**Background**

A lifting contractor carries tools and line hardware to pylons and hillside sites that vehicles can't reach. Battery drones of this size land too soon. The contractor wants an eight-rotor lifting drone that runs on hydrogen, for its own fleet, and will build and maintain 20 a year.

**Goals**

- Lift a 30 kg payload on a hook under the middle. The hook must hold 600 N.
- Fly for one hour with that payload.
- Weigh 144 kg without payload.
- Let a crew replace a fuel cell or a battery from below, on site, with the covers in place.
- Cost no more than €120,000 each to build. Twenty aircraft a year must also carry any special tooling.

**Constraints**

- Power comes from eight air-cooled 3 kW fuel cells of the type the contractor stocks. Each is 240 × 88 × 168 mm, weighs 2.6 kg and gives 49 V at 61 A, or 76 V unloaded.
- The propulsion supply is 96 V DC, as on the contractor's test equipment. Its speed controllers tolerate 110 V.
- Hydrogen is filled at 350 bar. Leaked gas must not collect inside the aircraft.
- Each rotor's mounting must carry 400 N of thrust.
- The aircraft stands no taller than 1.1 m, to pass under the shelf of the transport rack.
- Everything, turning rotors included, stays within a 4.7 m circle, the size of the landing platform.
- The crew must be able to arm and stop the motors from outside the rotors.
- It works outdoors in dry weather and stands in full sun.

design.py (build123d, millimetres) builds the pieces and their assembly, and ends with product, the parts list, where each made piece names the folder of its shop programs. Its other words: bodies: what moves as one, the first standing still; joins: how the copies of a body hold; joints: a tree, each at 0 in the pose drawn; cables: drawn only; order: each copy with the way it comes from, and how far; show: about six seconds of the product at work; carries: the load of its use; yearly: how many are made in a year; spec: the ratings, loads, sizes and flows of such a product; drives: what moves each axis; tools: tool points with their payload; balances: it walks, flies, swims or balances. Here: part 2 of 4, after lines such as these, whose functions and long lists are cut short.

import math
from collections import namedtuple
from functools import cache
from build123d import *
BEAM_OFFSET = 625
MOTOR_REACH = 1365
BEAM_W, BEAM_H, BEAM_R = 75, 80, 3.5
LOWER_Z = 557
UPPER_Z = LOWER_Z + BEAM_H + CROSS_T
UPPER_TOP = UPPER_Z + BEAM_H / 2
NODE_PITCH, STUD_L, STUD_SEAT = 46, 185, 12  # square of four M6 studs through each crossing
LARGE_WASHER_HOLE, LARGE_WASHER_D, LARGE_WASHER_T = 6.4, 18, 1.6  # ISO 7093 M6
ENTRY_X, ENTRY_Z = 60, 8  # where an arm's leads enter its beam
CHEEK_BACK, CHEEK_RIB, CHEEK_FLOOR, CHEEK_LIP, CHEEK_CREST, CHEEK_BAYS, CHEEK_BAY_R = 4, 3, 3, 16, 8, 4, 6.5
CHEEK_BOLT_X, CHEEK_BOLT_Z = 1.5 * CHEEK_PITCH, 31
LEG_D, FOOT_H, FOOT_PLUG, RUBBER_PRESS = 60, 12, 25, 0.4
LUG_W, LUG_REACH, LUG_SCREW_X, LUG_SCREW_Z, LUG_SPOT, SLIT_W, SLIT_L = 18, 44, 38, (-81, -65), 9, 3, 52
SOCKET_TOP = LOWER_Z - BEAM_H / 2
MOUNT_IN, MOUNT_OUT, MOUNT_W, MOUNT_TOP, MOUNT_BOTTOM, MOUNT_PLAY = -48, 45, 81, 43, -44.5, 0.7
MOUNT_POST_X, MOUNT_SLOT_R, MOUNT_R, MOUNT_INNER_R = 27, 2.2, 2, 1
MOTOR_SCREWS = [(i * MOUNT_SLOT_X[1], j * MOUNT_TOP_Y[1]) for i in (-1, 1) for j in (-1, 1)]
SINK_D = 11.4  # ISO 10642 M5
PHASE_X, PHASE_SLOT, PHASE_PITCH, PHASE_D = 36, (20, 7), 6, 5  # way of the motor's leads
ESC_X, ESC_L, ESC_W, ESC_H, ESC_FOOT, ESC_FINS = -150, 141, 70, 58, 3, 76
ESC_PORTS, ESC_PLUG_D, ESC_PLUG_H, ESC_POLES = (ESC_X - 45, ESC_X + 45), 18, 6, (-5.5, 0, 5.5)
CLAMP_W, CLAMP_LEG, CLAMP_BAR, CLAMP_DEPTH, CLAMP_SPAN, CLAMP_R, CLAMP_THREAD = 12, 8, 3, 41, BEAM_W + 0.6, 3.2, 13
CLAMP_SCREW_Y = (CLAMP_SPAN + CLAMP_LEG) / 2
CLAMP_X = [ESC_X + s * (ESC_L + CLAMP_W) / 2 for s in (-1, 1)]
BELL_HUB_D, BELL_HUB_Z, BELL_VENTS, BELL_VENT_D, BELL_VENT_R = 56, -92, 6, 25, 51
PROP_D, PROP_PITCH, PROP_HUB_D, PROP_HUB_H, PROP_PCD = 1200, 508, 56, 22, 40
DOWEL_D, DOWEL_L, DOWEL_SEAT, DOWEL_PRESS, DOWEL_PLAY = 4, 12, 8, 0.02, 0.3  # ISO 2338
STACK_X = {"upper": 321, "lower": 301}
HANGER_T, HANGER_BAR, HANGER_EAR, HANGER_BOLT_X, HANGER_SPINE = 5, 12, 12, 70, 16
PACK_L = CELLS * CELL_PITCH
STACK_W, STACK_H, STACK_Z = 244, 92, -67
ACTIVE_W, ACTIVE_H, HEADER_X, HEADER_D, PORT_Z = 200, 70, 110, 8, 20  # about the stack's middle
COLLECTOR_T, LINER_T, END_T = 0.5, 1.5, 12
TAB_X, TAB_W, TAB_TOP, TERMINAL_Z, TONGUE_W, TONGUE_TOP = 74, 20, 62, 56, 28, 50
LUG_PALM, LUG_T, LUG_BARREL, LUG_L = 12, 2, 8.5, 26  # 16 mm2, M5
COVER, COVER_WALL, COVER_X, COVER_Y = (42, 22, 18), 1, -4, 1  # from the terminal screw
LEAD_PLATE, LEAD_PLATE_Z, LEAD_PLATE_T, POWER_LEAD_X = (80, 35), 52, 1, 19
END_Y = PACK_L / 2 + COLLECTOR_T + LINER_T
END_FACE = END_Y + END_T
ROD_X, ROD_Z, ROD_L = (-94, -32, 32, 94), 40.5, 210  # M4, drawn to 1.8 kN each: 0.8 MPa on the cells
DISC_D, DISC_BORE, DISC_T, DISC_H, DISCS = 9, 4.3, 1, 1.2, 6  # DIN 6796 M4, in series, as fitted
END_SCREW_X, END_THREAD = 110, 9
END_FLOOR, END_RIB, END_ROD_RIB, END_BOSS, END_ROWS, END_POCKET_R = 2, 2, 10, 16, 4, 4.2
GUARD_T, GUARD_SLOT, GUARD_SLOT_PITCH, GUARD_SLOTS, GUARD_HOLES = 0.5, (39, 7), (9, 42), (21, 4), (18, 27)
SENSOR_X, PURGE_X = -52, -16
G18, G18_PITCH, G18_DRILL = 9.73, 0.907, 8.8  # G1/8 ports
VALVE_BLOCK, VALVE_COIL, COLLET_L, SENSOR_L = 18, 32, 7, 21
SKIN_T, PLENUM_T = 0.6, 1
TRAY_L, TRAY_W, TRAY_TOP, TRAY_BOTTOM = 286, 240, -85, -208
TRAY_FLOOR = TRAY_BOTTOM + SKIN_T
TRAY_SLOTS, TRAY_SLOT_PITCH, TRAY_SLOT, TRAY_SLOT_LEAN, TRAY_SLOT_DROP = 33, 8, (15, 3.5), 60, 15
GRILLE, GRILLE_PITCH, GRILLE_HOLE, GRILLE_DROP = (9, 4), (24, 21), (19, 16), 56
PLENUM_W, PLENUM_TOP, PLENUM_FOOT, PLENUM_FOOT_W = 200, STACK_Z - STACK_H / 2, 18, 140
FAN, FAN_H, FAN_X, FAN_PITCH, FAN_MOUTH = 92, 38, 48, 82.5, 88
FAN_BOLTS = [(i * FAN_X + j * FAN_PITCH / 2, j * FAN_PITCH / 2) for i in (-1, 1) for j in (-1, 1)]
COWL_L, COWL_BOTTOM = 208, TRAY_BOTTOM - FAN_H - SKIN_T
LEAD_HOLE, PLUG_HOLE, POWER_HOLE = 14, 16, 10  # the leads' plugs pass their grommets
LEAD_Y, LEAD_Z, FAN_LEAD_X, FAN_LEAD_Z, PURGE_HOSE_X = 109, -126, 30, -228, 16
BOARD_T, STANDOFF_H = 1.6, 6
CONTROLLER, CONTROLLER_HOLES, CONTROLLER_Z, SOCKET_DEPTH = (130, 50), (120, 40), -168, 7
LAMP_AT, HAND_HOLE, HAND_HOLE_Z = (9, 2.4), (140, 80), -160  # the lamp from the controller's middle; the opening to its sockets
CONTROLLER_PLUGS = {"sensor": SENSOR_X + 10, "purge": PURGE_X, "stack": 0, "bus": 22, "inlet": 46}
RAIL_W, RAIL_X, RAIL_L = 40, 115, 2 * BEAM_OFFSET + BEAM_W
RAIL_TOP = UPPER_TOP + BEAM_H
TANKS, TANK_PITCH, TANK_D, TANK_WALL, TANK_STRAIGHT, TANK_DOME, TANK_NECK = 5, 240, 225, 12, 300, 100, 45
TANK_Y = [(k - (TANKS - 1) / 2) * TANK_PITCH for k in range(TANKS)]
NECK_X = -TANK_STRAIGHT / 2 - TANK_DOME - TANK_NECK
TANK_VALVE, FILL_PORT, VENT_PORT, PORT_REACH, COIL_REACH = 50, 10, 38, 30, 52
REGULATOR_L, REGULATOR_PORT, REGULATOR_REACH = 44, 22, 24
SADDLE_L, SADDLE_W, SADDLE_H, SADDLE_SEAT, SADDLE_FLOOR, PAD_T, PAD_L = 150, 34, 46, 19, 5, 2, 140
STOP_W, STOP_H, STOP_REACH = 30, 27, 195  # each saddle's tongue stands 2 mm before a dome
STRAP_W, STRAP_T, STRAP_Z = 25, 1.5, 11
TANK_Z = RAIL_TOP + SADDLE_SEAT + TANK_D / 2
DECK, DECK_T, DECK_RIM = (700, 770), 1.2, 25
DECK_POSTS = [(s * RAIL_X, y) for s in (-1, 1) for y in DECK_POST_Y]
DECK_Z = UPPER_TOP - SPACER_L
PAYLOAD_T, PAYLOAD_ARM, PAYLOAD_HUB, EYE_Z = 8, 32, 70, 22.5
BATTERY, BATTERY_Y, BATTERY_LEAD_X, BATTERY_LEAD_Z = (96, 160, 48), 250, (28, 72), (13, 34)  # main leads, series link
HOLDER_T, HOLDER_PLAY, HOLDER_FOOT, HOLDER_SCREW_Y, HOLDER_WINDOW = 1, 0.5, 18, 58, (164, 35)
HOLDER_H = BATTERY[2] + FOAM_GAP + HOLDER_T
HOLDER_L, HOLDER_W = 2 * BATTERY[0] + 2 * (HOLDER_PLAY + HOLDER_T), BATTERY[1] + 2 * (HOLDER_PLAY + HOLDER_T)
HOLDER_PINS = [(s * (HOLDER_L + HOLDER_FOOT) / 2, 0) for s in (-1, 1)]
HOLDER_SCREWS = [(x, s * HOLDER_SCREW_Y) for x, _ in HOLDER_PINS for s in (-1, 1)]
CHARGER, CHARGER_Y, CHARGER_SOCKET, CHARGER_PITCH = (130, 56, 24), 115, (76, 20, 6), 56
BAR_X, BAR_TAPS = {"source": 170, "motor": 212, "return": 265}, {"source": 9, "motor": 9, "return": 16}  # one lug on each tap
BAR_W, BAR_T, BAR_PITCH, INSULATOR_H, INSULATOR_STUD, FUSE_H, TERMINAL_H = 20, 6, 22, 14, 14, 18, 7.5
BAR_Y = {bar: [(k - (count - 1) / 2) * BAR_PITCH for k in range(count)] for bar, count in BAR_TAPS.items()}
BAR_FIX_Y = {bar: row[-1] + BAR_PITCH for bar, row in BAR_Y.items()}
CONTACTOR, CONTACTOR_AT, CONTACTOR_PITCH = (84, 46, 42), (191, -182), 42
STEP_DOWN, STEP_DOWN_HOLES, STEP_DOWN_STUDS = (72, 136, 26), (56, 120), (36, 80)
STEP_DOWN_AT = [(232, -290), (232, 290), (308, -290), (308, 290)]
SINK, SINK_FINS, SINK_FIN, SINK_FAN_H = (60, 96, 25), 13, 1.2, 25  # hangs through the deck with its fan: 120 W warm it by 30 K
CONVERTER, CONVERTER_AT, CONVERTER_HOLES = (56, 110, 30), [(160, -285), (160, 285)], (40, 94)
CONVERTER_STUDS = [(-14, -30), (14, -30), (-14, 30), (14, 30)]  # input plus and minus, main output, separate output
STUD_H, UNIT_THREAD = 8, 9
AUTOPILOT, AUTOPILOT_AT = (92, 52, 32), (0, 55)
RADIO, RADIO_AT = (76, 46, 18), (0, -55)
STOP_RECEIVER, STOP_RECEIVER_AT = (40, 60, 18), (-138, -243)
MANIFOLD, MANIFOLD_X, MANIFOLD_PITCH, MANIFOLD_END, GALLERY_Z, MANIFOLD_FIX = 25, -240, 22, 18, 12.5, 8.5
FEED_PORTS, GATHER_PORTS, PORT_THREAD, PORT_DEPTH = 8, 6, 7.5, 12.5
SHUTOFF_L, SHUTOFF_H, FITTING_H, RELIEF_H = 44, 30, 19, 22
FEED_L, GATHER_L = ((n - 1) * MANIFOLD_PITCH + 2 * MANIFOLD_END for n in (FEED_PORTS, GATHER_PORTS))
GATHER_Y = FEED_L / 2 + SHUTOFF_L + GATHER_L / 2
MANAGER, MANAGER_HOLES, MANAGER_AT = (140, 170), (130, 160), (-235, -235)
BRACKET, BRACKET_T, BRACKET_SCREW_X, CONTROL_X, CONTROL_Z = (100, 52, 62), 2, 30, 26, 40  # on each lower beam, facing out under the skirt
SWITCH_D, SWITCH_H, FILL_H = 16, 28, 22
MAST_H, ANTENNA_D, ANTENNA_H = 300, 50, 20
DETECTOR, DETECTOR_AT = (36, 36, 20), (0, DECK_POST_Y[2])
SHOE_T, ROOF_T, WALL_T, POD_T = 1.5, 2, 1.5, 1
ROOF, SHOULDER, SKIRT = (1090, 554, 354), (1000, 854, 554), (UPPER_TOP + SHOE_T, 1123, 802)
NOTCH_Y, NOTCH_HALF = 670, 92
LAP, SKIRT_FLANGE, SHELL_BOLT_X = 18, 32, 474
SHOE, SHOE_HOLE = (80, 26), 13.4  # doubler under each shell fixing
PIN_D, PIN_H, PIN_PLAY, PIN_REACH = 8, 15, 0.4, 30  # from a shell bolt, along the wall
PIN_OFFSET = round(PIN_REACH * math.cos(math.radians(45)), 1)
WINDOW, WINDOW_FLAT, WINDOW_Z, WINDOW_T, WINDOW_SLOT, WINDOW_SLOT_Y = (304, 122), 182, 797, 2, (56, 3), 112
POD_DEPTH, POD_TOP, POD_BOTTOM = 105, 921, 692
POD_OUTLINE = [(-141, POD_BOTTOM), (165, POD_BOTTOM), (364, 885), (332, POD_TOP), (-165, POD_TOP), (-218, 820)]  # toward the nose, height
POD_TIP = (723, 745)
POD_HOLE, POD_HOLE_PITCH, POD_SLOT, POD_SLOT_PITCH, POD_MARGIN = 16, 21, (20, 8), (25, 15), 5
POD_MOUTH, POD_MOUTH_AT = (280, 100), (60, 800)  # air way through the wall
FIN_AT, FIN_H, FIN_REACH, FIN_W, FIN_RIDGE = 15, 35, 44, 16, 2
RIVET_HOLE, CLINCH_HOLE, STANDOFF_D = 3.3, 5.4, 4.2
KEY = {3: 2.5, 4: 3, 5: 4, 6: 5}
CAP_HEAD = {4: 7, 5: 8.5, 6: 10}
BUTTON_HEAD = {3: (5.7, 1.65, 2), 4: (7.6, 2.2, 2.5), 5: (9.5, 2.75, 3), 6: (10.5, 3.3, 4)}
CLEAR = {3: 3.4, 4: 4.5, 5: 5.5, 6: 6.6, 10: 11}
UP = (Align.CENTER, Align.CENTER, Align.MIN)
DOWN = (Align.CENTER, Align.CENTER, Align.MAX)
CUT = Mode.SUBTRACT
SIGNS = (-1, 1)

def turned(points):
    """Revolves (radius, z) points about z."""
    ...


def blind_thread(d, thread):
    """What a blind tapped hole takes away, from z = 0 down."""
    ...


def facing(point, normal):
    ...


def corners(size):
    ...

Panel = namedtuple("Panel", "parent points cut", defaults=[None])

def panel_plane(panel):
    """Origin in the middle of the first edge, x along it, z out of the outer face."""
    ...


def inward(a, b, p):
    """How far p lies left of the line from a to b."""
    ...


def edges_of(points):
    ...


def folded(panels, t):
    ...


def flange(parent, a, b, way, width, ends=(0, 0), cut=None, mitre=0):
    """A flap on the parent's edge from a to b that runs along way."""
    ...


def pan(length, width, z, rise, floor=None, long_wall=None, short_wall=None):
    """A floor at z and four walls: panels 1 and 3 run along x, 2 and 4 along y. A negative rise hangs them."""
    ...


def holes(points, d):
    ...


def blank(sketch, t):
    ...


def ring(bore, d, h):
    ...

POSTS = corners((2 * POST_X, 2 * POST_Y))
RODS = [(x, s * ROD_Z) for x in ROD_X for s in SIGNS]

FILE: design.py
def make_cable_lug():
    """Its palm lies on z = 0, its barrel points along -x."""
    with BuildPart() as part:
        with BuildSketch():
            with Locations((-LUG_PALM / 4, 0)):
                SlotCenterToCenter(LUG_PALM / 2, LUG_PALM)
        extrude(amount=LUG_T)
        with Locations(facing((-LUG_L, 0, LUG_BARREL / 2), (1, 0, 0))):
            Cylinder(LUG_BARREL / 2, LUG_L - LUG_PALM + 3, align=UP)
        Cylinder(5.3 / 2, LUG_T, align=UP, mode=CUT)
    return part.part


def make_terminal_cover():
    """Origin on the guard, under the terminal screw; the notch in its end snaps over the lug's barrel."""
    length, width, high = COVER
    with BuildPart() as part:
        with Locations((COVER_X, COVER_Y)):
            Box(*COVER, align=UP)
            fillet(part.edges().filter_by(Axis.Z), 2)
            Box(length - 2 * COVER_WALL, width - 2 * COVER_WALL, high - COVER_WALL, align=UP, mode=CUT)
        with BuildSketch(Plane.YZ.offset(COVER_X - length / 2)):
            with Locations((LUG_BARREL / 2, TERMINAL_Z - STACK_H / 2 - GUARD_T)):
                Circle(LUG_BARREL / 2)
                Rectangle(LUG_BARREL - 1, high, align=(Align.CENTER, Align.MAX))
        extrude(amount=2 * COVER_WALL, mode=CUT)
    return part.part


def make_disc_springs():
    bore, rim = DISC_BORE / 2, DISC_D / 2
    with BuildPart() as part:
        for k in range(DISCS):
            inner, outer = (k * DISC_H + lift * (DISC_H - DISC_T) for lift in (1 - k % 2, k % 2))
            add(turned([(bore, inner), (rim, outer), (rim, outer + DISC_T + 0.02 * (k < DISCS - 1)), (bore, inner + DISC_T + 0.02 * (k < DISCS - 1))]))
    return part.part


def gas_ports(purge):
    return (SENSOR_X, PURGE_X) if purge else (-HEADER_X,)


def end_pockets(purge):
    """Middle and size of each pocket: between wide ribs under the tie rods, clear of the gas ports and the plenum's screws."""
    rim, pitch = STACK_W / 2 - END_RIB, (STACK_H - END_RIB) / END_ROWS
    sides = [-rim, *[x + s * END_ROD_RIB / 2 for x in ROD_X for s in SIGNS], rim]
    pockets = []
    for left, right in zip(sides[::2], sides[1::2]):
        rows = [[(k - END_ROWS / 2) * pitch + END_RIB / 2, (k + 1 - END_ROWS / 2) * pitch - END_RIB / 2] for k in range(END_ROWS)]
        if any(left < x < right for x in gas_ports(purge)):
            rows[-2][1], rows[-1][0] = PORT_Z - END_BOSS / 2, PORT_Z + END_BOSS / 2
        if left < END_SCREW_X < right or left < -END_SCREW_X < right:
            rows[0][0] = END_THREAD + 2 * END_RIB - STACK_H / 2
        pockets += [((left + right) / 2, (low + high) / 2, right - left, high - low) for low, high in rows]
    return pockets


def end_plate(purge):
    """The face toward the cells lies on z = 0, the outer face on top, y up."""
    with BuildPart() as part:
        Box(STACK_W, STACK_H, END_T, align=UP)
        with BuildSketch(Plane.XY.offset(END_FLOOR)):  # the face on the cells stays flat
            for x, y, w, h in end_pockets(purge):
                with Locations((x, y)):
                    RectangleRounded(w, h, END_POCKET_R)
        extrude(amount=END_T, mode=CUT)
        with Locations(*[(x, PORT_Z) for x in gas_ports(purge)]):
            Cylinder(G18 / 2, END_T, align=UP, mode=CUT)
        with Locations(*RODS):
            Cylinder((4 if purge else CLEAR[4]) / 2, END_T, align=UP, mode=CUT)
        with Locations(*[facing((s * END_SCREW_X, -STACK_H / 2, END_T / 2), (0, -1, 0)) for s in SIGNS]):
            add(blind_thread(4, END_THREAD), mode=CUT)
    return part.part


def make_purge_plate():
    return end_plate(True)


def make_inlet_plate():
    return end_plate(False)


def guard_panels():
    """Lies on the end plates: a slotted top, the smooth outer face and two sides keep fingers off the live cells."""
    x, y, z = STACK_W / 2 + 2 * GUARD_T, END_FACE + 2 * GUARD_T, STACK_Z + STACK_H / 2 + GUARD_T

    def top(at, _):
        with Locations(at(0, 0, z)):
            with GridLocations(*GUARD_SLOT_PITCH, *GUARD_SLOTS):
                SlotOverall(*GUARD_SLOT, rotation=90, mode=CUT)
        with Locations(*[at(s * TAB_X, -s * (PACK_L / 2 + END_Y) / 2, z) for s in SIGNS]):
            Rectangle(TONGUE_W + 1, COLLECTOR_T + LINER_T + 1, mode=CUT)

    def face(at, _):
        for port, d in zip(gas_ports(True), GUARD_HOLES):
            holes([at(port, -y, STACK_Z + PORT_Z)], d)

    points = [(-x, -y, z), (x, -y, z), (x, END_FACE - 3, z), (-x, END_FACE - 3, z)]
    return [Panel(0, points, top)] + [flange(0, *edges_of(points)[k], (0, 0, -1), STACK_H, cut=None if k else face) for k in (0, 1, 3)]


def make_stack_guard():
    return folded(guard_panels(), GUARD_T)


def g18_stub(length=6):
    Cylinder(G18 / 2, length, align=DOWN)


def stack_valve(hose, way):
    """A push-in collet for the hose stands on the block's face that way."""
    with BuildPart() as part:
        Box(VALVE_BLOCK, VALVE_BLOCK, VALVE_BLOCK, align=UP)
        chamfer(part.edges(), 1)
        g18_stub()
        with Locations(facing((0, 0, VALVE_BLOCK / 2), (0, -1, 0))):
            Cylinder(7.5, VALVE_COIL, align=UP)
        with Locations(facing((0, 0, VALVE_BLOCK / 2), way)):
            Cylinder(hose / 2 + 3, VALVE_BLOCK / 2 + COLLET_L, align=UP)
            Cylinder(hose / 2 - 0.75, VALVE_BLOCK, align=UP, mode=CUT)
        Cylinder(1.5, VALVE_BLOCK + 2, mode=CUT)
    return part.part


def make_stack_valve():
    return stack_valve(6, (0, 0, 1))


def make_purge_valve():
    return stack_valve(4, (1, 0, 0))


def make_pressure_sensor():
    with BuildPart() as part:
        with BuildSketch():
            RegularPolygon(7, 6, major_radius=False)
        extrude(amount=5)
        Cylinder(6.5, SENSOR_L, align=UP)
        g18_stub()
    return part.part


def plenum_panels():
    def deck(at, _):
        with Locations(at(0, 0, PLENUM_TOP)):
            RectangleRounded(ACTIVE_W - 4, PACK_L - 4, 5, mode=CUT)
        holes([at(x, y, PLENUM_TOP) for x, y in corners((2 * END_SCREW_X, END_Y + END_FACE))], CLEAR[4])

    def wall(y):
        def cut(at, _):
            holes([at(CONTROLLER_PLUGS["sensor"], y, LEAD_Z)], PLUG_HOLE)
            holes([at(x, y, LEAD_Z) for x in [CONTROLLER_PLUGS["purge"]] + [PURGE_HOSE_X] * (y < 0)], LEAD_HOLE)
            if y > 0:
                holes([at(x, y, CONTROLLER_Z + z) for x, z in corners(CONTROLLER_HOLES)], STANDOFF_D)
        return cut

    def foot(s):
        return lambda at, _: holes([at(x, y, TRAY_FLOOR) for x, y in POSTS if x * s > 0], CLEAR[5])

    panels = pan(STACK_W, PLENUM_W, PLENUM_TOP, TRAY_FLOOR + PLENUM_T - PLENUM_TOP, deck)
    panels[1], panels[3] = panels[1]._replace(cut=wall(-PLENUM_W / 2)), panels[3]._replace(cut=wall(PLENUM_W / 2))
    spare = (PLENUM_W - PLENUM_FOOT_W) / 2
    return panels + [flange(k, *panels[k].points[2:], (s, 0, 0), PLENUM_FOOT, (spare, spare), foot(s)) for k, s in ((2, 1), (4, -1))]


def make_plenum():
    return folded(plenum_panels(), PLENUM_T)


def tray_panels():
    height = TRAY_TOP - TRAY_BOTTOM

    def floor(at, _):
        for points, d in (([(s * FAN_X, 0) for s in SIGNS], FAN_MOUTH), (FAN_BOLTS, CLEAR[4]), (POSTS, CLEAR[5]), ([(s * FAN_LEAD_X, LEAD_Y) for s in SIGNS], LEAD_HOLE)):
            holes([at(x, y, TRAY_BOTTOM) for x, y in points], d)

    def side(*_):
        with Locations((0, height - TRAY_SLOT_DROP)):
            with GridLocations(TRAY_SLOT_PITCH, 0, TRAY_SLOTS, 1):
                SlotOverall(*TRAY_SLOT, rotation=TRAY_SLOT_LEAN, mode=CUT)

    def end(*_):
        with Locations((0, height - GRILLE_DROP)):
            with GridLocations(*GRILLE_PITCH, *GRILLE):
                Rectangle(*GRILLE_HOLE, mode=CUT)

    def inner_side(at, _):
        side()
        with Locations(at(0, TRAY_W / 2, HAND_HOLE_Z)):
            RectangleRounded(*HAND_HOLE, 10, mode=CUT)

    panels = pan(TRAY_L, TRAY_W, TRAY_BOTTOM, height, floor, side, end)
    panels[1] = panels[1]._replace(cut=inner_side)
    return panels


def make_tray():
    return folded(tray_panels(), SKIN_T)


def cowl_panels():
    def floor(at, _):
        holes([at(x, y, COWL_BOTTOM) for x, y in FAN_BOLTS], CLEAR[4])
        for s in SIGNS:  # finger guard
            for y in range(-36, 37, 9):
                with Locations(at(s * FAN_X, y, COWL_BOTTOM)):
                    SlotOverall(round(2 * math.sqrt((FAN_MOUTH / 2) ** 2 - y * y)), 7, mode=CUT)

    panels = pan(COWL_L, PLENUM_W, COWL_BOTTOM, FAN_H + SKIN_T - 0.4, floor)
    panels[1] = panels[1]._replace(cut=lambda at, _: holes([at(s * FAN_LEAD_X, PLENUM_W / 2, FAN_LEAD_Z) for s in SIGNS], LEAD_HOLE))
    return panels


def make_fan_cowl():
    return folded(cowl_panels(), SKIN_T)


def make_fan():
    with BuildPart() as part:
        with BuildSketch():
            RectangleRounded(FAN, FAN, 5)
            holes(corners((FAN_PITCH, FAN_PITCH)), CLEAR[4])
            holes([(0, 0)], FAN_MOUTH)
        extrude(amount=FAN_H)
        Cylinder(21, FAN_H - 3, align=UP)
        with PolarLocations(FAN_MOUTH / 4 + 1, 4):  # struts
            Box(FAN_MOUTH / 2, 4, 3, align=UP)
        with Locations((0, 0, FAN_H / 2 + 1)):
            with PolarLocations(30.5, 5):  # blades
                Box(21, 26, 1.5, rotation=(50, 0, 0))
    return part.part


def board(size, fixings):
    with BuildPart() as part:
        with BuildSketch():
            Rectangle(*size)
            holes(fixings, 3.2)
        extrude(amount=BOARD_T)
    return part.part


def make_stack_controller():
    return board(CONTROLLER, corners(CONTROLLER_HOLES))


# ======== Hydrogen store
def make_cylinder():
    """Along z, the neck up; M18 x 1.5 in the neck."""
    half, r = TANK_STRAIGHT / 2, TANK_D / 2
    with BuildPart() as part:
        for wall, mode in ((0, Mode.ADD), (TANK_WALL, CUT)):
            with BuildSketch(Plane.XZ):
                with Locations((0, half), (0, -half)):
                    Ellipse(r - wall, TANK_DOME - wall)
                Rectangle(2 * (r - wall), TANK_STRAIGHT)
                split(bisect_by=Plane.YZ)
            revolve(axis=Axis.Z, mode=mode)
        with Locations((0, 0, -NECK_X)):
            Cylinder(22, TANK_NECK + 5, align=DOWN)
            Cylinder(9, TANK_NECK + 20, align=DOWN, mode=CUT)
    return part.part


def make_tank_valve():
    """Along z, x up. Fill line and vent line pass through it; the spare ports of the first and the last are plugged."""
    with BuildPart() as part:
        with BuildSketch():
            RegularPolygon(19, 8, major_radius=False, rotation=22.5)
        extrude(amount=TANK_VALVE)
        Cylinder(9, 22, align=DOWN)
        with Locations(*[facing((0, 0, z), (0, 1, 0)) for z in (FILL_PORT, VENT_PORT)]):
            Cylinder(6, 2 * PORT_REACH)
        with Locations(facing((0, 0, TANK_VALVE / 2), (1, 0, 0))):
            Cylinder(11, COIL_REACH, align=UP)  # solenoid and transducer
            Cylinder(5, PORT_REACH, align=DOWN)
            with Locations((0, 0, -PORT_REACH)):
                Cylinder(14, 8, align=DOWN)  # hand wheel
        with Locations((0, 0, TANK_VALVE)):
            Cylinder(9, 25, align=DOWN, mode=CUT)
    return part.part


def make_regulator():
    with BuildPart() as part:
        add(turned([(0, -22), (9, -22), (9, 0), (19, 0), (19, REGULATOR_L - 8), (12, REGULATOR_L), (0, REGULATOR_L)]))
        with Locations(facing((-REGULATOR_REACH, 0, REGULATOR_PORT), (1, 0, 0))):  # outlet
            Cylinder(8, REGULATOR_REACH, align=UP)
            Cylinder(G18 / 2, PORT_THREAD, align=UP, mode=CUT)
    return part.part


def make_saddle():
    """Its x runs along the rail, its y up and its z toward the dome; it is printed on its side."""
    axis, r = SADDLE_SEAT + TANK_D / 2, TANK_D / 2
    with BuildPart() as part:
        with BuildSketch():
            Rectangle(SADDLE_L, SADDLE_H, align=(Align.CENTER, Align.MIN))
            holes([(s * 62, 23.5) for s in SIGNS], 14)
        extrude(amount=SADDLE_W / 2, both=True)
        with BuildSketch(Plane.XY.offset(SADDLE_W / 2)):  # the tongue
            Rectangle(STOP_W, STOP_H, align=(Align.CENTER, Align.MIN))
        extrude(amount=STOP_REACH - RAIL_X - SADDLE_W / 2)
        with Locations((0, axis)):
            Cylinder(r + PAD_T, SADDLE_W, mode=CUT)
        with BuildSketch(Plane.YZ):  # room for the cylinder's dome
            with Locations((axis, TANK_STRAIGHT / 2 - RAIL_X)):
                Ellipse(r + PAD_T, TANK_DOME + PAD_T)
                Rectangle(2 * (r + PAD_T), TANK_DOME, align=(Align.CENTER, Align.MAX))
                Rectangle(TANK_D, 2 * TANK_D, align=(Align.MIN, Align.CENTER), mode=CUT)
        revolve(axis=Axis((0, axis, 0), (0, 0, 1)), mode=CUT)
        with Locations((0, STRAP_Z + STRAP_T / 2)):  # the strap's tunnel
            Box(SADDLE_L, STRAP_T + 1, STRAP_W + 1, mode=CUT)
        with BuildSketch(Plane.XZ.offset(-SADDLE_FLOOR)):  # the washer's well, pointed so that it prints
            well = LARGE_WASHER_D / 2 + 0.5
            Circle(well)
            Rectangle(well, well, rotation=45, align=(Align.MIN, Align.MIN))
        extrude(amount=-SADDLE_SEAT, mode=CUT)
        with Locations(facing((0, SADDLE_FLOOR, 0), (0, 1, 0))):
            Cylinder(CLEAR[6] / 2, SADDLE_FLOOR, align=DOWN, mode=CUT)
    return part.part


def make_saddle_pad():
    """In the saddle's coordinates."""
    with BuildPart() as part:
        with BuildSketch():
            with Locations((0, SADDLE_SEAT + TANK_D / 2)):
                Circle(TANK_D / 2 + PAD_T)
                Circle(TANK_D / 2, mode=CUT)
            Rectangle(PAD_L, 2 * SADDLE_H, mode=Mode.INTERSECT)
        extrude(amount=SADDLE_W / 2, both=True)
    return part.part


def make_strap():
    """A loop round the cylinder and through the saddle, in the saddle's coordinates."""
    centre, turn, low = Vector(0, SADDLE_SEAT + TANK_D / 2), Vector(SADDLE_L / 2, STRAP_Z + STRAP_T + 2), 2
    gap = turn - centre
    lean = math.atan2(gap.Y, gap.X) + math.acos((TANK_D / 2 - low) / gap.length)
    out = Vector(math.cos(lean), math.sin(lean))
    with BuildPart() as part:
        with BuildSketch():
            for extra, mode in ((STRAP_T, Mode.ADD), (0, CUT)):
                a, b, c = turn + Vector(0, -low - extra), turn + out * (low + extra), centre + out * (TANK_D / 2 + extra)
                with BuildLine():
                    Line((0, a.Y), a)
                    RadiusArc(a, b, -low - extra)
                    Line(b, c)
                    RadiusArc(c, centre + Vector(0, TANK_D / 2 + extra), -TANK_D / 2 - extra)
                    mirror(about=Plane.YZ)
                make_face(mode=mode)
        extrude(amount=STRAP_W / 2, both=True)
    return part.part


def port_row(count):
    return [(k - (count - 1) / 2) * MANIFOLD_PITCH for k in range(count)]


def manifold_fixings(length):
    return [(s * MANIFOLD_FIX, s * (length / 2 - MANIFOLD_END - MANIFOLD_PITCH / 2)) for s in SIGNS]


def manifold(length, ports):
    with BuildPart() as part:
        Box(MANIFOLD, length, MANIFOLD, align=UP)
        with Locations(facing((0, 0, GALLERY_Z), (0, 1, 0))):
            Cylinder(G18_DRILL / 2, length, mode=CUT)
        with Locations(*[(0, y, MANIFOLD) for y in port_row(ports)], *[facing((0, s * length / 2, GALLERY_Z), (0, s, 0)) for s in SIGNS]):
            Cylinder(G18 / 2, PORT_THREAD, align=DOWN, mode=CUT)
            Cylinder(G18_DRILL / 2, PORT_DEPTH, align=DOWN, mode=CUT)
        with Locations(*[facing((x, y, 0), (0, 0, -1)) for x, y in manifold_fixings(length)]):
            add(blind_thread(4, END_THREAD), mode=CUT)
    return part.part


def make_feed_manifold():
    return manifold(FEED_L, FEED_PORTS)


def make_gather_manifold():
    return manifold(GATHER_L, GATHER_PORTS)


def make_push_fitting():
    with BuildPart() as part:
        with BuildSketch():
            RegularPolygon(6.5, 6, major_radius=False)
        extrude(amount=5)
        Cylinder(5.9, FITTING_H, align=UP)
        g18_stub()
        Cylinder(2.25, 3 * FITTING_H, mode=CUT)
    return part.part


def make_port_plug():
    with BuildPart() as part:
        Cylinder(7, 3, align=UP)
        g18_stub()
        with BuildSketch(Plane.XY.offset(3)):
            RegularPolygon(2.5, 6, major_radius=False)
        extrude(amount=-5, mode=CUT)
    return part.part


def make_relief_valve():
    with BuildPart() as part:
        with BuildSketch():
            RegularPolygon(6.5, 6, major_radius=False)
        extrude(amount=18)
        Cylinder(5, RELIEF_H, align=UP)
        g18_stub()
    return part.part


def make_shutoff_valve():
    with BuildPart() as part:
        Box(24, SHUTOFF_L, 24)
        Cylinder(11, SHUTOFF_H, align=UP)
        with Locations(facing((0, 0, 0), (0, 1, 0))):
            Cylinder(G18 / 2, SHUTOFF_L + 12)
            Cylinder(3, SHUTOFF_L + 12, mode=CUT)
    return part.part


def make_fill_coupling():
    return turned([(0, FILL_H), (4, FILL_H), (4, 12), (SWITCH_D / 2, 12), (SWITCH_D / 2, 0), (11, 0), (11, -8), (6, -8), (6, -20), (4.5, -21), (4.5, -24), (6, -25), (5, -32), (0, -32)])


def panel_nut(d, flats, h):
    with BuildPart() as part:
        with BuildSketch():
            RegularPolygon(flats / 2, 6, major_radius=False)
            Circle(d / 2, mode=CUT)
        extrude(amount=h)
    return part.part


def make_fill_nut():
    return panel_nut(SWITCH_D, 22, 5)


# ======== Deck and electrics
def shifted(at, points):
    return [(at[0] + x, at[1] + y) for x, y in points]


CONTACTOR_HOLES = [(s * (CONTACTOR[0] / 2 - 8), 0) for s in SIGNS]
CHARGER_HOLES = [(s * (CHARGER[0] / 2 - 8), 0) for s in SIGNS]
CHARGER_AT, HOLDER_AT = ([(0, s * y) for s in SIGNS] for y in (CHARGER_Y, BATTERY_Y))
BAR_FEET = [(x, s * BAR_FIX_Y[bar]) for bar, x in BAR_X.items() for s in SIGNS]
GATHER_SCREWS = shifted((MANIFOLD_X, GATHER_Y), manifold_fixings(GATHER_L))
UNIT_FEET = (([CONTACTOR_AT], CONTACTOR_HOLES), (STEP_DOWN_AT, corners(STEP_DOWN_HOLES)), (CONVERTER_AT, corners(CONVERTER_HOLES)), (CHARGER_AT, CHARGER_HOLES), ([(MANIFOLD_X, 0)], manifold_fixings(FEED_L)))
UNIT_SCREWS = [p for places, feet in UNIT_FEET for at in places for p in shifted(at, feet)] + BAR_FEET
HOLDER_NUTS, GUIDE_PINS = ([p for at in HOLDER_AT for p in shifted(at, points)] for points in (HOLDER_SCREWS, HOLDER_PINS))
MANAGER_FIXINGS = corners(MANAGER_HOLES) + [(s * MANAGER_HOLES[0] / 2, 0) for s in SIGNS]
MANAGER_POSTS = shifted(MANAGER_AT, MANAGER_FIXINGS)
AIR_WAYS = [*[(x, y, w, 200) for x, w in ((-180, 70), (-297, 60)) for y in (0, 240)], (310, 0, 40, 340), *[(0, y + s * 50, 160, 56) for _, y in HOLDER_AT for s in SIGNS]]


def deck_panels():
    def floor(at, _):
        for points, d in ((DECK_POSTS + GUIDE_PINS, CLEAR[6]), (UNIT_SCREWS, CLEAR[4]), (HOLDER_NUTS, CLINCH_HOLE), (MANAGER_POSTS, STANDOFF_D), ([(0, 0)], 36)):
            holes([at(x, y, DECK_Z) for x, y in points], d)
        with Locations(*[at(x, y, DECK_Z) for x, y in GATHER_SCREWS]):  # slotted for the turns that the shut-off valve's threads take up
            SlotCenterToCenter(3, CLEAR[4], rotation=90, mode=CUT)
        for places, size in ((STEP_DOWN_AT, SINK), (CHARGER_AT, CHARGER_SOCKET)):
            with Locations(*[at(x, y, DECK_Z) for x, y in places]):
                RectangleRounded(size[0] + 2, size[1] + 2, 2, mode=CUT)
        for x, y, w, h in AIR_WAYS:
            with Locations(at(x, y, DECK_Z)):
                RectangleRounded(w, h, 12, mode=CUT)

    return pan(*DECK, DECK_Z, -DECK_RIM, floor)


def make_deck():
    return folded(deck_panels(), DECK_T)


PAYLOAD_BOLTS = [(x, y) for x, y in DECK_POSTS if abs(y) < TANK_PITCH]


def payload_plate_sketch():
    with BuildSketch() as sketch:
        Circle(PAYLOAD_HUB / 2)
        for x, y in PAYLOAD_BOLTS[:2]:
            SlotCenterToCenter(2 * math.hypot(x, y), PAYLOAD_ARM, rotation=math.degrees(math.atan2(y, x)))
        holes(PAYLOAD_BOLTS, CLEAR[6])
        holes([(0, 0)], CLEAR[10])
    return sketch.sketch


def make_payload_plate():
    return blank(payload_plate_sketch(), PAYLOAD_T)


def make_payload_eye():  # DIN 580 M10
    with BuildPart() as part:
        Cylinder(12.5, 8, align=UP)
        with Locations(facing((0, 0, EYE_Z), (0, 1, 0))):
            Torus(17.5, 4.99)
        Cylinder(5, 17, align=DOWN)
    return part.part


def make_battery():
    with BuildPart() as part:
        Box(*BATTERY, align=UP)
        fillet(part.edges(), 3)
    return part.part


def holder_panels():
    """A tray that hangs under the deck at z = 0; unscrewed, it comes straight down off its two pins with both batteries in it."""

    def floor(at, _):
        with Locations(at(0, 0, -HOLDER_H)):
            with GridLocations(BATTERY[0], 72, 2, 2):
                RectangleRounded(68, 52, 8, mode=CUT)

    def leads(*_):
        with Locations((0, HOLDER_T + sum(BATTERY_LEAD_Z) / 2)):
            RectangleRounded(*HOLDER_WINDOW, 8, mode=CUT)

    def foot(s):
        def cut(at, _):
            for points, d in ((HOLDER_SCREWS, CLEAR[4]), (HOLDER_PINS, PIN_D + PIN_PLAY)):
                holes([at(x, y, -HOLDER_T) for x, y in points if x * s > 0], d)
        return cut

    panels = pan(HOLDER_L, HOLDER_W, -HOLDER_H, HOLDER_H - HOLDER_T, floor, leads)
    return panels + [flange(k, *panels[k].points[2:], (s, 0, 0), HOLDER_FOOT, (8, 8), foot(s)) for k, s in ((2, 1), (4, -1))]


def make_battery_holder():
    return folded(holder_panels(), HOLDER_T)


def bus_bar(bar):
    with BuildPart() as part:
        Box(BAR_W, 2 * BAR_FIX_Y[bar] + BAR_W, BAR_T, align=UP)
        with Locations(*[(0, y) for y in BAR_Y[bar]]):
            Cylinder(6 / 2, BAR_T, align=UP, mode=CUT)
        with Locations(*[(0, s * BAR_FIX_Y[bar]) for s in SIGNS]):
            Cylinder(CLEAR[5] / 2, BAR_T, align=UP, mode=CUT)
    return part.part


def make_bus_bar():
    return bus_bar("source")


def make_return_bar():
    return bus_bar("return")


def unit_threads(points):
    with Locations(*points):
        Cylinder(4 / 2, UNIT_THREAD, align=UP, mode=CUT)


def make_insulator():
    with BuildPart() as part:
        with BuildSketch():
            RegularPolygon(8, 6, major_radius=False)
        extrude(amount=INSULATOR_H)
        Cylinder(5 / 2, INSULATOR_H + INSULATOR_STUD, align=UP)
        unit_threads([(0, 0)])
    return part.part


def make_fuse():
    with BuildPart() as part:
        with BuildSketch():
            RegularPolygon(7, 6, major_radius=False)
        extrude(amount=FUSE_H - 5)
        Cylinder(5, FUSE_H, align=UP)
        Cylinder(6 / 2, BAR_T + 1, align=DOWN)
    return part.part


def housed_unit(size, fixings=(), studs=()):
    with BuildPart() as part:
        Box(*size, align=UP)
        fillet(part.edges().filter_by(Axis.Z), 3)
        if studs:
            with Locations(*[(x, y, size[2]) for x, y in studs]):
                Cylinder(6, STUD_H, align=UP)
        if fixings:
            unit_threads(fixings)
    return part.part


CONTACTOR_STUDS = [(s * CONTACTOR_PITCH / 2, 0) for s in SIGNS]
CHARGER_STUDS = [(s * CHARGER_PITCH / 2, 0) for s in SIGNS]  # minus, plus


def make_contactor():
    return housed_unit(CONTACTOR, CONTACTOR_HOLES, CONTACTOR_STUDS)


def make_string_regulator():
    """Its fan blows up into the fins, and the air leaves at both their ends."""
    width, length, depth = SINK
    with BuildPart() as part:
        add(housed_unit(STEP_DOWN, corners(STEP_DOWN_HOLES), corners(STEP_DOWN_STUDS)))
        with GridLocations((width - SINK_FIN) / (SINK_FINS - 1), 0, SINK_FINS, 1):
            Box(SINK_FIN, length, depth, align=DOWN)
        with BuildSketch(Plane.XY.offset(-depth)):
            RectangleRounded(width, width, 4)
            Circle(width / 2 - 2, mode=CUT)
            Circle(width / 4)
            with PolarLocations(0, 2, 45, 180):
                Rectangle(width - 2, 3)
        extrude(amount=-SINK_FAN_H)
    return part.part


def make_converter():
    return housed_unit(CONVERTER, corners(CONVERTER_HOLES), CONVERTER_STUDS)

def make_battery_controller():
    """The keyed socket for its batteries reaches down through the deck."""
    with BuildPart() as part:
        add(housed_unit(CHARGER, CHARGER_HOLES, CHARGER_STUDS))
        Box(*CHARGER_SOCKET, align=DOWN)
        with Locations(*[(s * BATTERY_LEAD_X[0], 0) for s in SIGNS]):
            Cylinder(3, CHARGER_SOCKET[2], align=DOWN, mode=CUT)
        with Locations((0, CHARGER_SOCKET[1] / 2)):
            Box(6, 8, CHARGER_SOCKET[2], align=DOWN, mode=CUT)
    return part.part


def make_flight_controller():
    return housed_unit(AUTOPILOT)


def make_radio():
    return housed_unit(RADIO)


def make_stop_receiver():
    return housed_unit(STOP_RECEIVER)


def make_hydrogen_detector():
    return housed_unit(DETECTOR)


def make_antenna():  # its head stands level with the top of the cylinders, under the plastic roof
    return turned([(0, -18), (3, -18), (3, 0), (10, 0), (10, 8), (5, 12), (5, MAST_H), (ANTENNA_D / 2, MAST_H), (ANTENNA_D / 2, MAST_H + ANTENNA_H - 6), (ANTENNA_D / 2 - 8, MAST_H + ANTENNA_H), (0, MAST_H + ANTENNA_H)])


def bracket_panels():
    """Its foot lies on a lower beam at z = 0, its face is flush with the beam's outer side."""
    width, depth, high = BRACKET
    out = -BEAM_W / 2
    points = [(width / 2, out, 0), (-width / 2, out, 0), (-width / 2, out + depth, 0), (width / 2, out + depth, 0)]
    return [Panel(0, points, lambda at, _: holes([at(s * BRACKET_SCREW_X, 0, 0) for s in SIGNS], CLEAR[6])),
            flange(0, *points[:2], (0, 0, 1), high, cut=lambda at, _: holes([at(s * CONTROL_X, out, CONTROL_Z) for s in SIGNS], SWITCH_D + 0.2))]


def make_control_bracket():
    return folded(bracket_panels(), BRACKET_T)


def panel_switch(*head):
    return turned([(0, SWITCH_H), (7.5, SWITCH_H), (7.5, 10), (SWITCH_D / 2, 10), (SWITCH_D / 2, 0), (10, 0), (10, -5), *head])


def make_stop_button():
    return panel_switch((6, -5), (6, -13), (15, -13), (15, -22), (10, -27), (0, -27))


def make_key_switch():
    return panel_switch((8, -7), (0, -7))


def make_panel_nut():
    return panel_nut(SWITCH_D, 19, 4)


def make_power_manager():
    return board(MANAGER, MANAGER_FIXINGS)


def hexagon(z, tip, side):
    return [Vector(x, y, z) for x, y in ((0, -tip), (side, side - tip), (side, tip - side), (0, tip), (-side, tip - side), (-side, side - tip))]


def facets(low, high):
    """Six planes, anticlockwise from the nose."""
    return [panel_plane(Panel(0, [a, b, c])) for (a, b), (_, c) in zip(edges_of(hexagon(*low)), edges_of(hexagon(*high)))]


def meet(*planes):
    """The point that three planes share."""
    a, b, c = (p.z_dir for p in planes)
    u, v, w = (p.z_dir.dot(p.origin) for p in planes)
    return (b.cross(c) * u + c.cross(a) * v + a.cross(b) * w) / a.dot(b.cross(c))


def height(z):
    return Plane.XY.offset(z)


WALLS, SLOPES = facets(SKIRT, SHOULDER), facets(SHOULDER, ROOF)
WALLS_INSIDE, SLOPES_INSIDE = ([p.offset(-t) for p in planes] for planes, t in ((WALLS, WALL_T), (SLOPES, ROOF_T)))
NOSEWARD = Vector(-1, -1, 0).normalized()  # along the front right wall


def on_plane(plane, along, z):
    return meet(plane, Plane(origin=NOSEWARD * along, z_dir=NOSEWARD), height(z))


def mirrored(point, x=1, y=1):
    return Vector(point.X * x, point.Y * y, point.Z)


def pod_shape():
    """The front right pod's corners on its face and on the wall, and its rivets."""
    wall, face = WALLS[0], WALLS[0].offset(POD_DEPTH)
    outer = [on_plane(face, *p) for p in POD_OUTLINE]
    rims = [Plane(origin=a, z_dir=(b - a).cross(face.z_dir)) for a, b in edges_of(outer)]
    rims[0], rims[3] = height(POD_BOTTOM), height(POD_TOP)
    inner = [meet(rims[k - 1], rims[k], wall) for k in range(6)]
    rivets = {}
    for k, shares in ((1, [0.5]), (3, [0.15, 0.85]), (5, [0.35])):
        a, b = edges_of(inner)[k]
        rivets[k] = [a + (b - a) * share + (b - a).cross(wall.z_dir).normalized() * (LAP - 6) for share in shares]
    return outer, inner, rivets


def window_outline(margin=0):
    half, flat_half, high = WINDOW[0] / 2 + 1.4 * margin, WINDOW_FLAT / 2 + 0.4 * margin, WINDOW[1] / 2 + margin
    return [(half, 0), (flat_half, high), (-flat_half, high), (-half, 0), (-flat_half, -high), (flat_half, -high)]


WINDOW_AT = meet(WALLS[1], Plane.XZ, height(WINDOW_Z))


def wall_panels(k):
    """Wall 0 (front right), 1 (side) or 2 (rear right), its lap for the roof, its foot, and its laps behind the next walls."""
    wall, floor, front = WALLS[k], height(SKIRT[0]), 1 - k
    before, after = (WALLS if k == 2 else WALLS_INSIDE)[k - 1], (WALLS_INSIDE if k == 1 else WALLS)[k + 1]
    points = [meet(before, wall, floor), meet(after, wall, floor), meet(after, wall, SLOPES_INSIDE[k]), meet(before, wall, SLOPES_INSIDE[k])]

    def window(at, _):
        with Locations(at(WINDOW_AT)):
            Polygon(*window_outline(), align=None, mode=CUT)

    def pod_seat(at, _):
        with Locations(at(mirrored(on_plane(WALLS[0], *POD_MOUTH_AT), y=front))):
            RectangleRounded(*POD_MOUTH, 30, mode=CUT)
        holes([at(mirrored(p, y=front)) for row in pod_shape()[2].values() for p in row], RIVET_HOLE)

    def nut(at, _):
        holes([at(SHELL_BOLT_X, -front * BEAM_OFFSET, SKIRT[0])], 9)
        holes([at(SHELL_BOLT_X + PIN_OFFSET, front * (PIN_OFFSET - BEAM_OFFSET), SKIRT[0])], PIN_D + 1)

    notch = NOTCH_HALF * math.sqrt(2) + 14
    panels = [Panel(0, points, pod_seat if front else window),
              flange(0, points[2], points[3], SLOPES[k].y_dir, LAP, ((6, notch), (6, 6), (notch, 6))[k], mitre=LAP * 0.6),
              flange(0, points[0], points[1], (-wall.z_dir.X, -wall.z_dir.Y, 0), SKIRT_FLANGE, (24, 24), nut if front else None, mitre=SKIRT_FLANGE)]
    if k < 2:
        panels.append(flange(0, points[3], points[0], -WALLS[k - 1].x_dir, LAP, (45, 30), mitre=LAP / 2))
    if k == 1:
        panels.append(flange(0, points[1], points[2], WALLS[2].x_dir, LAP, (30, 45), mitre=LAP / 2))
    return panels


def make_right_wall():
    return folded(wall_panels(0), WALL_T)


def make_side_wall():
    return folded(wall_panels(1), WALL_T)


def make_left_wall():
    return folded(wall_panels(2), WALL_T)


def roof_panels():
    """The seams between its six slopes stay open, so that leaked hydrogen leaves at the top."""
    top, low = hexagon(*ROOF), hexagon(*SHOULDER)
    panels = [Panel(0, top)]
    for k, (a, b) in enumerate(edges_of(top)):
        c, d = edges_of(low)[k]
        along = (d - c).normalized() * NOTCH_HALF * math.sqrt(2)
        panels.append(Panel(0, [b, a, c + along * (k == 0), d - along * (k == 5)]))
    return panels


def make_shell_roof():
    return folded(roof_panels(), ROOF_T)


def notch_panels():
    floor, inner, peak = height(SHOULDER[0]), Vector(0, -NOTCH_Y, SHOULDER[0]), hexagon(*ROOF)[0]
    cheek = panel_plane(Panel(0, [inner, inner + Vector(NOTCH_HALF, -NOTCH_HALF), peak]))
    tip, side = meet(WALLS_INSIDE[0], Plane.YZ, floor), meet(WALLS_INSIDE[0], cheek, floor)
    low, high = meet(SLOPES_INSIDE[0], cheek, floor), meet(SLOPES_INSIDE[0], cheek, Plane.YZ)
    left = lambda point: mirrored(point, x=-1)
    return [Panel(0, [tip, side, inner, left(side)]), Panel(0, [inner, low, high]), Panel(0, [left(low), inner, high]),
            flange(1, low, high, SLOPES[0].x_dir, LAP, (40, 30), mitre=4), flange(2, high, left(low), left(SLOPES[0].x_dir), LAP, (30, 40), mitre=4),
            flange(0, tip, side, -WALLS[0].y_dir, LAP, (8, 4), mitre=4), flange(0, left(side), tip, left(-WALLS[0].y_dir), LAP, (4, 8), mitre=4)]


def make_shell_notch():
    return folded(notch_panels(), WALL_T)


def vents(round_holes):
    """Fills a flap with holes or slots as far as they keep the margin."""
    def cut(_, outline):
        if round_holes:
            spots = [Vector((i + j % 2 / 2) * POD_HOLE_PITCH, POD_HOLE + j * POD_HOLE_PITCH * math.sqrt(3) / 2) for i in range(-8, 9) for j in range(9)]
            reach, radius = [Vector()], POD_HOLE / 2
        else:
            spots = [Vector(i * POD_SLOT_PITCH[0], 14 + j * POD_SLOT_PITCH[1]) for i in range(-8, 9) for j in range(6)]
            reach, radius = [Vector(s * (POD_SLOT[0] - POD_SLOT[1]) / 2, 0) for s in SIGNS], POD_SLOT[1] / 2
        rim = [(a, b) for a, b in edges_of(outline) if (b - a).length > 5]
        with Locations(*[p for p in spots if all(inward(a, b, p + r) >= radius + POD_MARGIN for a, b in rim for r in reach)]):
            Circle(radius, mode=CUT) if round_holes else SlotOverall(*POD_SLOT, mode=CUT)
    return cut


def pod_panels(hand):
    """The face, its five rims, the corner plate and three riveting flanges; hand 1 is the front right pod."""
    outer, inner, rivets = pod_shape()
    put = lambda point: mirrored(point, x=hand)
    order = lambda points: [put(p) for p in (points if hand < 0 else points[1::-1] + points[:1:-1])]
    panels = [Panel(0, order(outer))]
    for k in range(1, 6):
        (a, b), (c, d) = edges_of(outer)[k], edges_of(inner)[k]
        panels.append(Panel(0, order([b, a, c, d]), None if k == 3 else vents(k in (2, 4))))
    panels.append(Panel(0, order([outer[1], outer[0], Vector(POD_TIP[0], -POD_TIP[1], POD_BOTTOM)])))
    for k, spots in rivets.items():
        a, b = edges_of(inner)[k]
        flap = flange(k, a, b, spots[0] - a, LAP + 2, (22, 22), lambda at, _, spots=spots: holes([at(put(p)) for p in spots], RIVET_HOLE))
        panels.append(flap._replace(points=order(flap.points)))
    return panels


def make_right_pod():
    return folded(pod_panels(1), POD_T)


def make_left_pod():
    return folded(pod_panels(-1), POD_T)


def shoe_sketch():
    """The front shoes take the locating pins; the rear ones lie the other way round and refuse them."""
    with BuildSketch() as sketch:
        RectangleRounded(*SHOE, 5)
        holes([(0, 0)], SHOE_HOLE)
        holes([(PIN_REACH, 0)], PIN_D + PIN_PLAY)
    return sketch.sketch


def make_shell_shoe():
    return blank(shoe_sketch(), SHOE_T)


def make_locating_pin():
    r = PIN_D / 2
    return turned([(0, PIN_H), (1.5, PIN_H), (r, PIN_H / 3), (r, 0), (3, 0), (3, -12), (0, -12)])


def make_pod_fin():
    """Origin in the fold between a pod's face and its corner plate, x outward."""
    lean = WALLS[0].z_dir.Z / math.hypot(WALLS[0].z_dir.X, WALLS[0].z_dir.Y)
    top, tip = Vector(-FIN_H * lean, 0, FIN_H), Vector(FIN_REACH, 0, 0)
    with BuildPart() as part:
        with BuildSketch(Plane.XZ):
            Polygon((-2 * lean, 2), (2, 0), (tip.X, 0), (tip.X, 1), (top.X + 1, top.Z + lean), (top.X, top.Z), align=None)
        extrude(amount=FIN_W / 2, both=True)
        for s in SIGNS:
            ridge, foot = Vector(0, s * FIN_RIDGE / 2, 0), Vector(0, s * FIN_W / 2, 0)
            split(bisect_by=Plane(origin=foot, z_dir=(tip + ridge - foot).cross(top + ridge - foot) * s))
    return part.part


def window_sketch():
    with BuildSketch() as sketch:
        Polygon(*window_outline(LAP - 6), align=None)
        with Locations(*[(s * WINDOW_SLOT_Y, 0) for s in SIGNS]):
            SlotOverall(*WINDOW_SLOT, rotation=90, mode=CUT)
    return sketch.sketch


def make_window():
    return blank(window_sketch(), WINDOW_T)


# ======== Fasteners
def screw(head, d, length, key, sunk):
    with BuildPart() as part:
        add(turned([*head, (d / 2, 0.12 * d - length), (0.38 * d, -length), (0, -length)]))
        with BuildSketch(Plane.XY.offset(head[0][1])):
            RegularPolygon(key / 2, 6, major_radius=False)
        extrude(amount=-sunk, mode=CUT)
    return part.part


def make_cap_screw(d, length):  # ISO 4762
    r = CAP_HEAD[d] / 2
    return screw([(0, d), (0.9 * r, d), (r, 0.9 * d), (r, 0), (d / 2, 0)], d, length, KEY[d], 0.55 * d)


def make_button_screw(d, length):  # ISO 7380
    head, h, key = BUTTON_HEAD[d]
    return screw([(0, h), (0.65 * key, h), (0.42 * head, 0.5 * h), (head / 2, 0.15 * h), (head / 2, 0), (d / 2, 0)], d, length, key, 0.65 * h)


def make_sunk_screw(length):  # ISO 10642 M5
    return screw([(0, 0), (5.6, 0), (2.5, -3.1)], 5, length, 3, 2)


def make_terminal_screw():  # ISO 4762 M6 x 12 on its captive washer
    with BuildPart() as part:
        with Locations((0, 0, TERMINAL_H - 6)):
            add(make_cap_screw(6, 12))
        Cylinder(7, TERMINAL_H - 6, align=UP)
    return part.part


def make_lock_nut(d):  # ISO 10511
    flats, h, top = {4: (7, 3.2, 5), 5: (8, 4.7, 6.2)}[d]
    with BuildPart() as part:
        add(panel_nut(d, flats, h))
        add(ring(d, 0.92 * flats, top))
    return part.part


def make_nut(d):  # ISO 4032
    return panel_nut(d, *{6: (10, 5.2), 10: (16, 8.4)}[d])


def make_threaded_rod(d, length):
    with BuildPart() as part:
        Cylinder(d / 2, length, align=DOWN)
    return part.part


def make_dowel():  # ISO 2338
    with BuildPart() as part:
        Cylinder(DOWEL_D / 2, DOWEL_L, align=UP)
        chamfer(part.edges().filter_by(GeomType.CIRCLE), 0.4)
    return part.part


def make_washer():
    with BuildPart() as washer:
        Cylinder(LARGE_WASHER_D / 2, LARGE_WASHER_T, align=(Align.CENTER, Align.CENTER, Align.MIN))
        fillet(washer.edges().filter_by(GeomType.CIRCLE).sort_by(Axis.Z)[-1], 0.2 * LARGE_WASHER_T)  # the punch rolls one edge over
        Hole(LARGE_WASHER_HOLE / 2)
    return washer.part


def make_standoff():
    return ring(3, STANDOFF_D, STANDOFF_H)


def make_clinch_nut():  # M4
    return turned([(2, 2), (3.95, 2), (3.95, 0), (CLINCH_HOLE / 2, 0), (CLINCH_HOLE / 2, -0.9), (2, -0.9)])


def make_rivet_nut():  # M6, without the bulge that setting raises
    return turned([(3.6, SHOE_T), (6.5, SHOE_T), (6.5, 0), (4.45, 0), (4.45, -14), (3, -14), (3, -7.5), (3.6, -7.5)])


def make_blind_rivet():  # 3.2 mm, as set
    grip = WALL_T + POD_T
    return turned([(0, 1.3), (1, 1.3), (3.35, 0.45), (3.35, 0), (1.6, 0), (1.6, -grip), (2.3, -grip), (2.3, -grip - 1.6), (1.6, -grip - 3), (0, -grip - 4)])


# ======== Where the copies stand
DOWNWARD, UPWARD, FLIP, HALF_TURN = (0, 0, -1), (0, 0, 1), Rot(180, 0, 0), Rot(0, 0, 180)
UPPER = [Rot(0, 0, a) * Pos(0, -BEAM_OFFSET, UPPER_Z) for a in (0, 180)]
LOWER = [Rot(0, 0, a) * Pos(0, -BEAM_OFFSET, LOWER_Z) for a in (90, 270)]
BEAMS = [(place, "upper") for place in UPPER] + [(place, "lower") for place in LOWER]
NODES = [Rot(0, 0, a) * Pos(s * BEAM_OFFSET, -BEAM_OFFSET) for a in (0, 180) for s in SIGNS]
CHEEKS = [Rot(0, 0, a) * Pos(0, -BEAM_W / 2, LOWER_Z + BEAM_H / 2) for a in (0, 180)]
# Anticlockwise from the front left: the beam, its end, and the arm tip's place. Odd rotors turn anticlockwise.
ARM_ENDS = [(LOWER[1], 1), (LOWER[0], -1), (UPPER[0], 1), (UPPER[1], -1), (LOWER[0], 1), (LOWER[1], -1), (UPPER[1], 1), (UPPER[0], -1)]
ARMS = [beam * Pos(s * MOTOR_REACH, 0) * Rot(0, 0, 90 - 90 * s) for beam, s in ARM_ENDS]
MOTORS = [arm * Pos(0, 0, MOUNT_BOTTOM) for arm in ARMS]
SPIN = [1, -1] * 4
MODULES = [beam * Pos(s * STACK_X[level], 0, -BEAM_H / 2) for beam, level in BEAMS for s in SIGNS]
STACK_ENDS = [Pos(0, 0, STACK_Z) * turn * Plane.XZ.location for turn in (Pos(), HALF_TURN)]  # purge end, inlet end
ENDS = [module * end for module in MODULES for end in STACK_ENDS]
TERMINAL = Pos(TAB_X, TERMINAL_Z, PACK_L / 2)  # minus at the purge end, plus at the inlet end
ROD_SEATS = [Pos(x, y, END_FACE + LEAD_PLATE_T * (y > 0 and x in ROD_X[1:3])) for x, y in RODS]
RAILS = [Pos(s * RAIL_X, 0, UPPER_TOP + BEAM_H / 2) * Rot(0, 0, 90) for s in SIGNS]
SADDLES = [Pos(s * RAIL_X, y, RAIL_TOP) * Rot(0, 0, 90 - 90 * s) * Plane.YZ.location for y in TANK_Y for s in SIGNS]
TANK_PLACES = [Pos(0, y, TANK_Z) * Rot(0, -90, 0) for y in TANK_Y]
RAIL_BOLTS, SHELL_BOLTS = (corners((2 * x, 2 * BEAM_OFFSET)) for x in (RAIL_X, SHELL_BOLT_X))
PINS = [(s * (SHELL_BOLT_X + PIN_OFFSET), PIN_OFFSET - BEAM_OFFSET) for s in SIGNS]
BRACKET_SCREWS = [(s * BRACKET_SCREW_X, 0) for s in SIGNS]
CONTROLS = [beam * facing((s * CONTROL_X, -BEAM_W / 2, BEAM_H / 2 + CONTROL_Z), (0, 1, 0)) for s in SIGNS for beam in LOWER]  # two stop buttons, key, fill coupling
HALVES = [Pos(), HALF_TURN]
DECK_UNDER = DECK_Z - DECK_T
PAYLOAD_Z = DECK_UNDER - PAYLOAD_T
BATTERY_Z = DECK_UNDER - HOLDER_H + HOLDER_T
PROP_Z = BELL_HUB_Z - PROP_HUB_H
CLAMP_Z = BEAM_H / 2 + ESC_FOOT - CLAMP_DEPTH
CONTROLLER_Y = PLENUM_W / 2 - PLENUM_T + STANDOFF_H
MANAGER_Z = DECK_UNDER + STANDOFF_H
FEED_SPOTS = [(MANIFOLD_X, y) for y in port_row(FEED_PORTS)]
GATHER_SPOTS = [(MANIFOLD_X, GATHER_Y + y) for y in port_row(GATHER_PORTS)]
SOURCE_TAPS = {"contactor": [0], "string": [1, 8, 2, 7], "battery": [3, 5], "converter": [4, 6]}
RETURN_TAPS = {"string": [0, 15, 1, 14], "converter": [2, 13], "battery": [7, 8], "arm": [3, 4, 5, 9, 10, 11, 12, 6]}
POD_TURNS = [(hand, turn) for hand in (1, -1) for turn in HALVES]


def each(frames, *places):
    return [frame * place for frame in frames for place in places]


def upright(points, z):
    return [Pos(x, y, z) for x, y in points]


def inverted(points, z):
    return [Pos(x, y, z) * FLIP for x, y in points]


def taps(bar, numbers):
    return [(BAR_X[bar], BAR_Y[bar][k]) for k in numbers]


def across(xs, half, z=0):
    """On both sides of a beam, heads outward."""
    return [facing((x, s * half, z), (0, s, 0)) for s in SIGNS for x in xs]


PROP_SCREWS = [(PROP_PCD / 2 * math.cos(a), PROP_PCD / 2 * math.sin(a)) for a in (math.radians(45 + 90 * k) for k in range(4))]
MOUNT_POSTS = [s * MOUNT_POST_X for s in SIGNS]
HANGER_BOLTS = [(s * HANGER_BOLT_X, 0) for s in SIGNS]
CLAMP_SCREWS = [(x, s * CLAMP_SCREW_Y) for x in CLAMP_X for s in SIGNS]
FIN_FOOT = on_plane(WALLS[0].offset(POD_DEPTH), FIN_AT, POD_BOTTOM)
POD_RIVETS = [p - WALLS[0].z_dir * WALL_T for row in pod_shape()[2].values() for p in row]
DECK_SCREWS = [p for p in DECK_POSTS if p not in PAYLOAD_BOLTS]

AT = {
    "Upper beam": UPPER,
    "Lower beam": LOWER,
    "Crossing plate": each(NODES, Pos(0, 0, LOWER_Z + BEAM_H / 2)),
    "Node sleeve": each(NODES, *upright(corners((NODE_PITCH, NODE_PITCH)), UPPER_TOP)),
    "Node stud": each(NODES, *upright(corners((NODE_PITCH, NODE_PITCH)), SOCKET_TOP - STUD_SEAT + STUD_L)),
    "Node nut": each(NODES, *upright(corners((NODE_PITCH, NODE_PITCH)), UPPER_TOP + LARGE_WASHER_T)),
    "Node cheek": each(NODES, *CHEEKS),
    "Cheek screw": each(each(NODES, *CHEEKS), *[facing((s * CHEEK_BOLT_X, -CHEEK_BACK, CHEEK_BOLT_Z), (0, -1, 0)) for s in SIGNS]),
    "Cross post": each(NODES, *[facing((s * CHEEK_BOLT_X, 0, LOWER_Z + BEAM_H / 2 + CHEEK_BOLT_Z), (0, 1, 0)) for s in SIGNS]),
    "Mount post": each(ARMS, *[facing((x, 0, 0), (0, 1, 0)) for x in MOUNT_POSTS]),
    "Leg socket": each(NODES, Pos(0, 0, SOCKET_TOP)),
    "Socket screw": each(NODES, *[facing((-LUG_SCREW_X, 1 - LUG_W / 2, SOCKET_TOP + z), (0, -1, 0)) for z in LUG_SCREW_Z]),
    "Leg": each(NODES, Pos(0, 0, FOOT_H)),
    "Foot": NODES,
    "Grommet": each(ARMS, *[Pos(x, 0, BEAM_H / 2) for x in ESC_PORTS]) + [beam * facing((s * ENTRY_X, BEAM_W / 2, ENTRY_Z), (0, 1, 0)) for beam, s in ARM_ENDS],
    "Motor mount": ARMS,
    "Phase bush": each(MOTORS, Pos(PHASE_X, 0)),
    "Mount cap": each(ARMS, Plane.YZ.offset(MOUNT_OUT).location),
    "Mount screw": each(ARMS, *across(MOUNT_POSTS, MOUNT_W / 2)),
    "Motor screw": each(ARMS, *upright(MOTOR_SCREWS, -(BEAM_H + MOUNT_PLAY + SINK_D - 11.2) / 2)),
    "Speed controller": each(ARMS, Pos(ESC_X, 0, BEAM_H / 2)),
    "Upper clamp": each(ARMS, *[Pos(x, 0, CLAMP_Z) for x in CLAMP_X]),
    "Lower clamp": each(ARMS, *[Pos(x, 0, CLAMP_DEPTH - BEAM_H / 2) * FLIP for x in CLAMP_X]),
    "Clamp screw": each(ARMS, *upright(CLAMP_SCREWS, CLAMP_Z + CLAMP_DEPTH + CLAMP_BAR)),
    "Motor base": MOTORS,
    "Stator": MOTORS,
    "Magnet ring": MOTORS,
    "Bell": MOTORS,
    "Motor shaft": MOTORS,
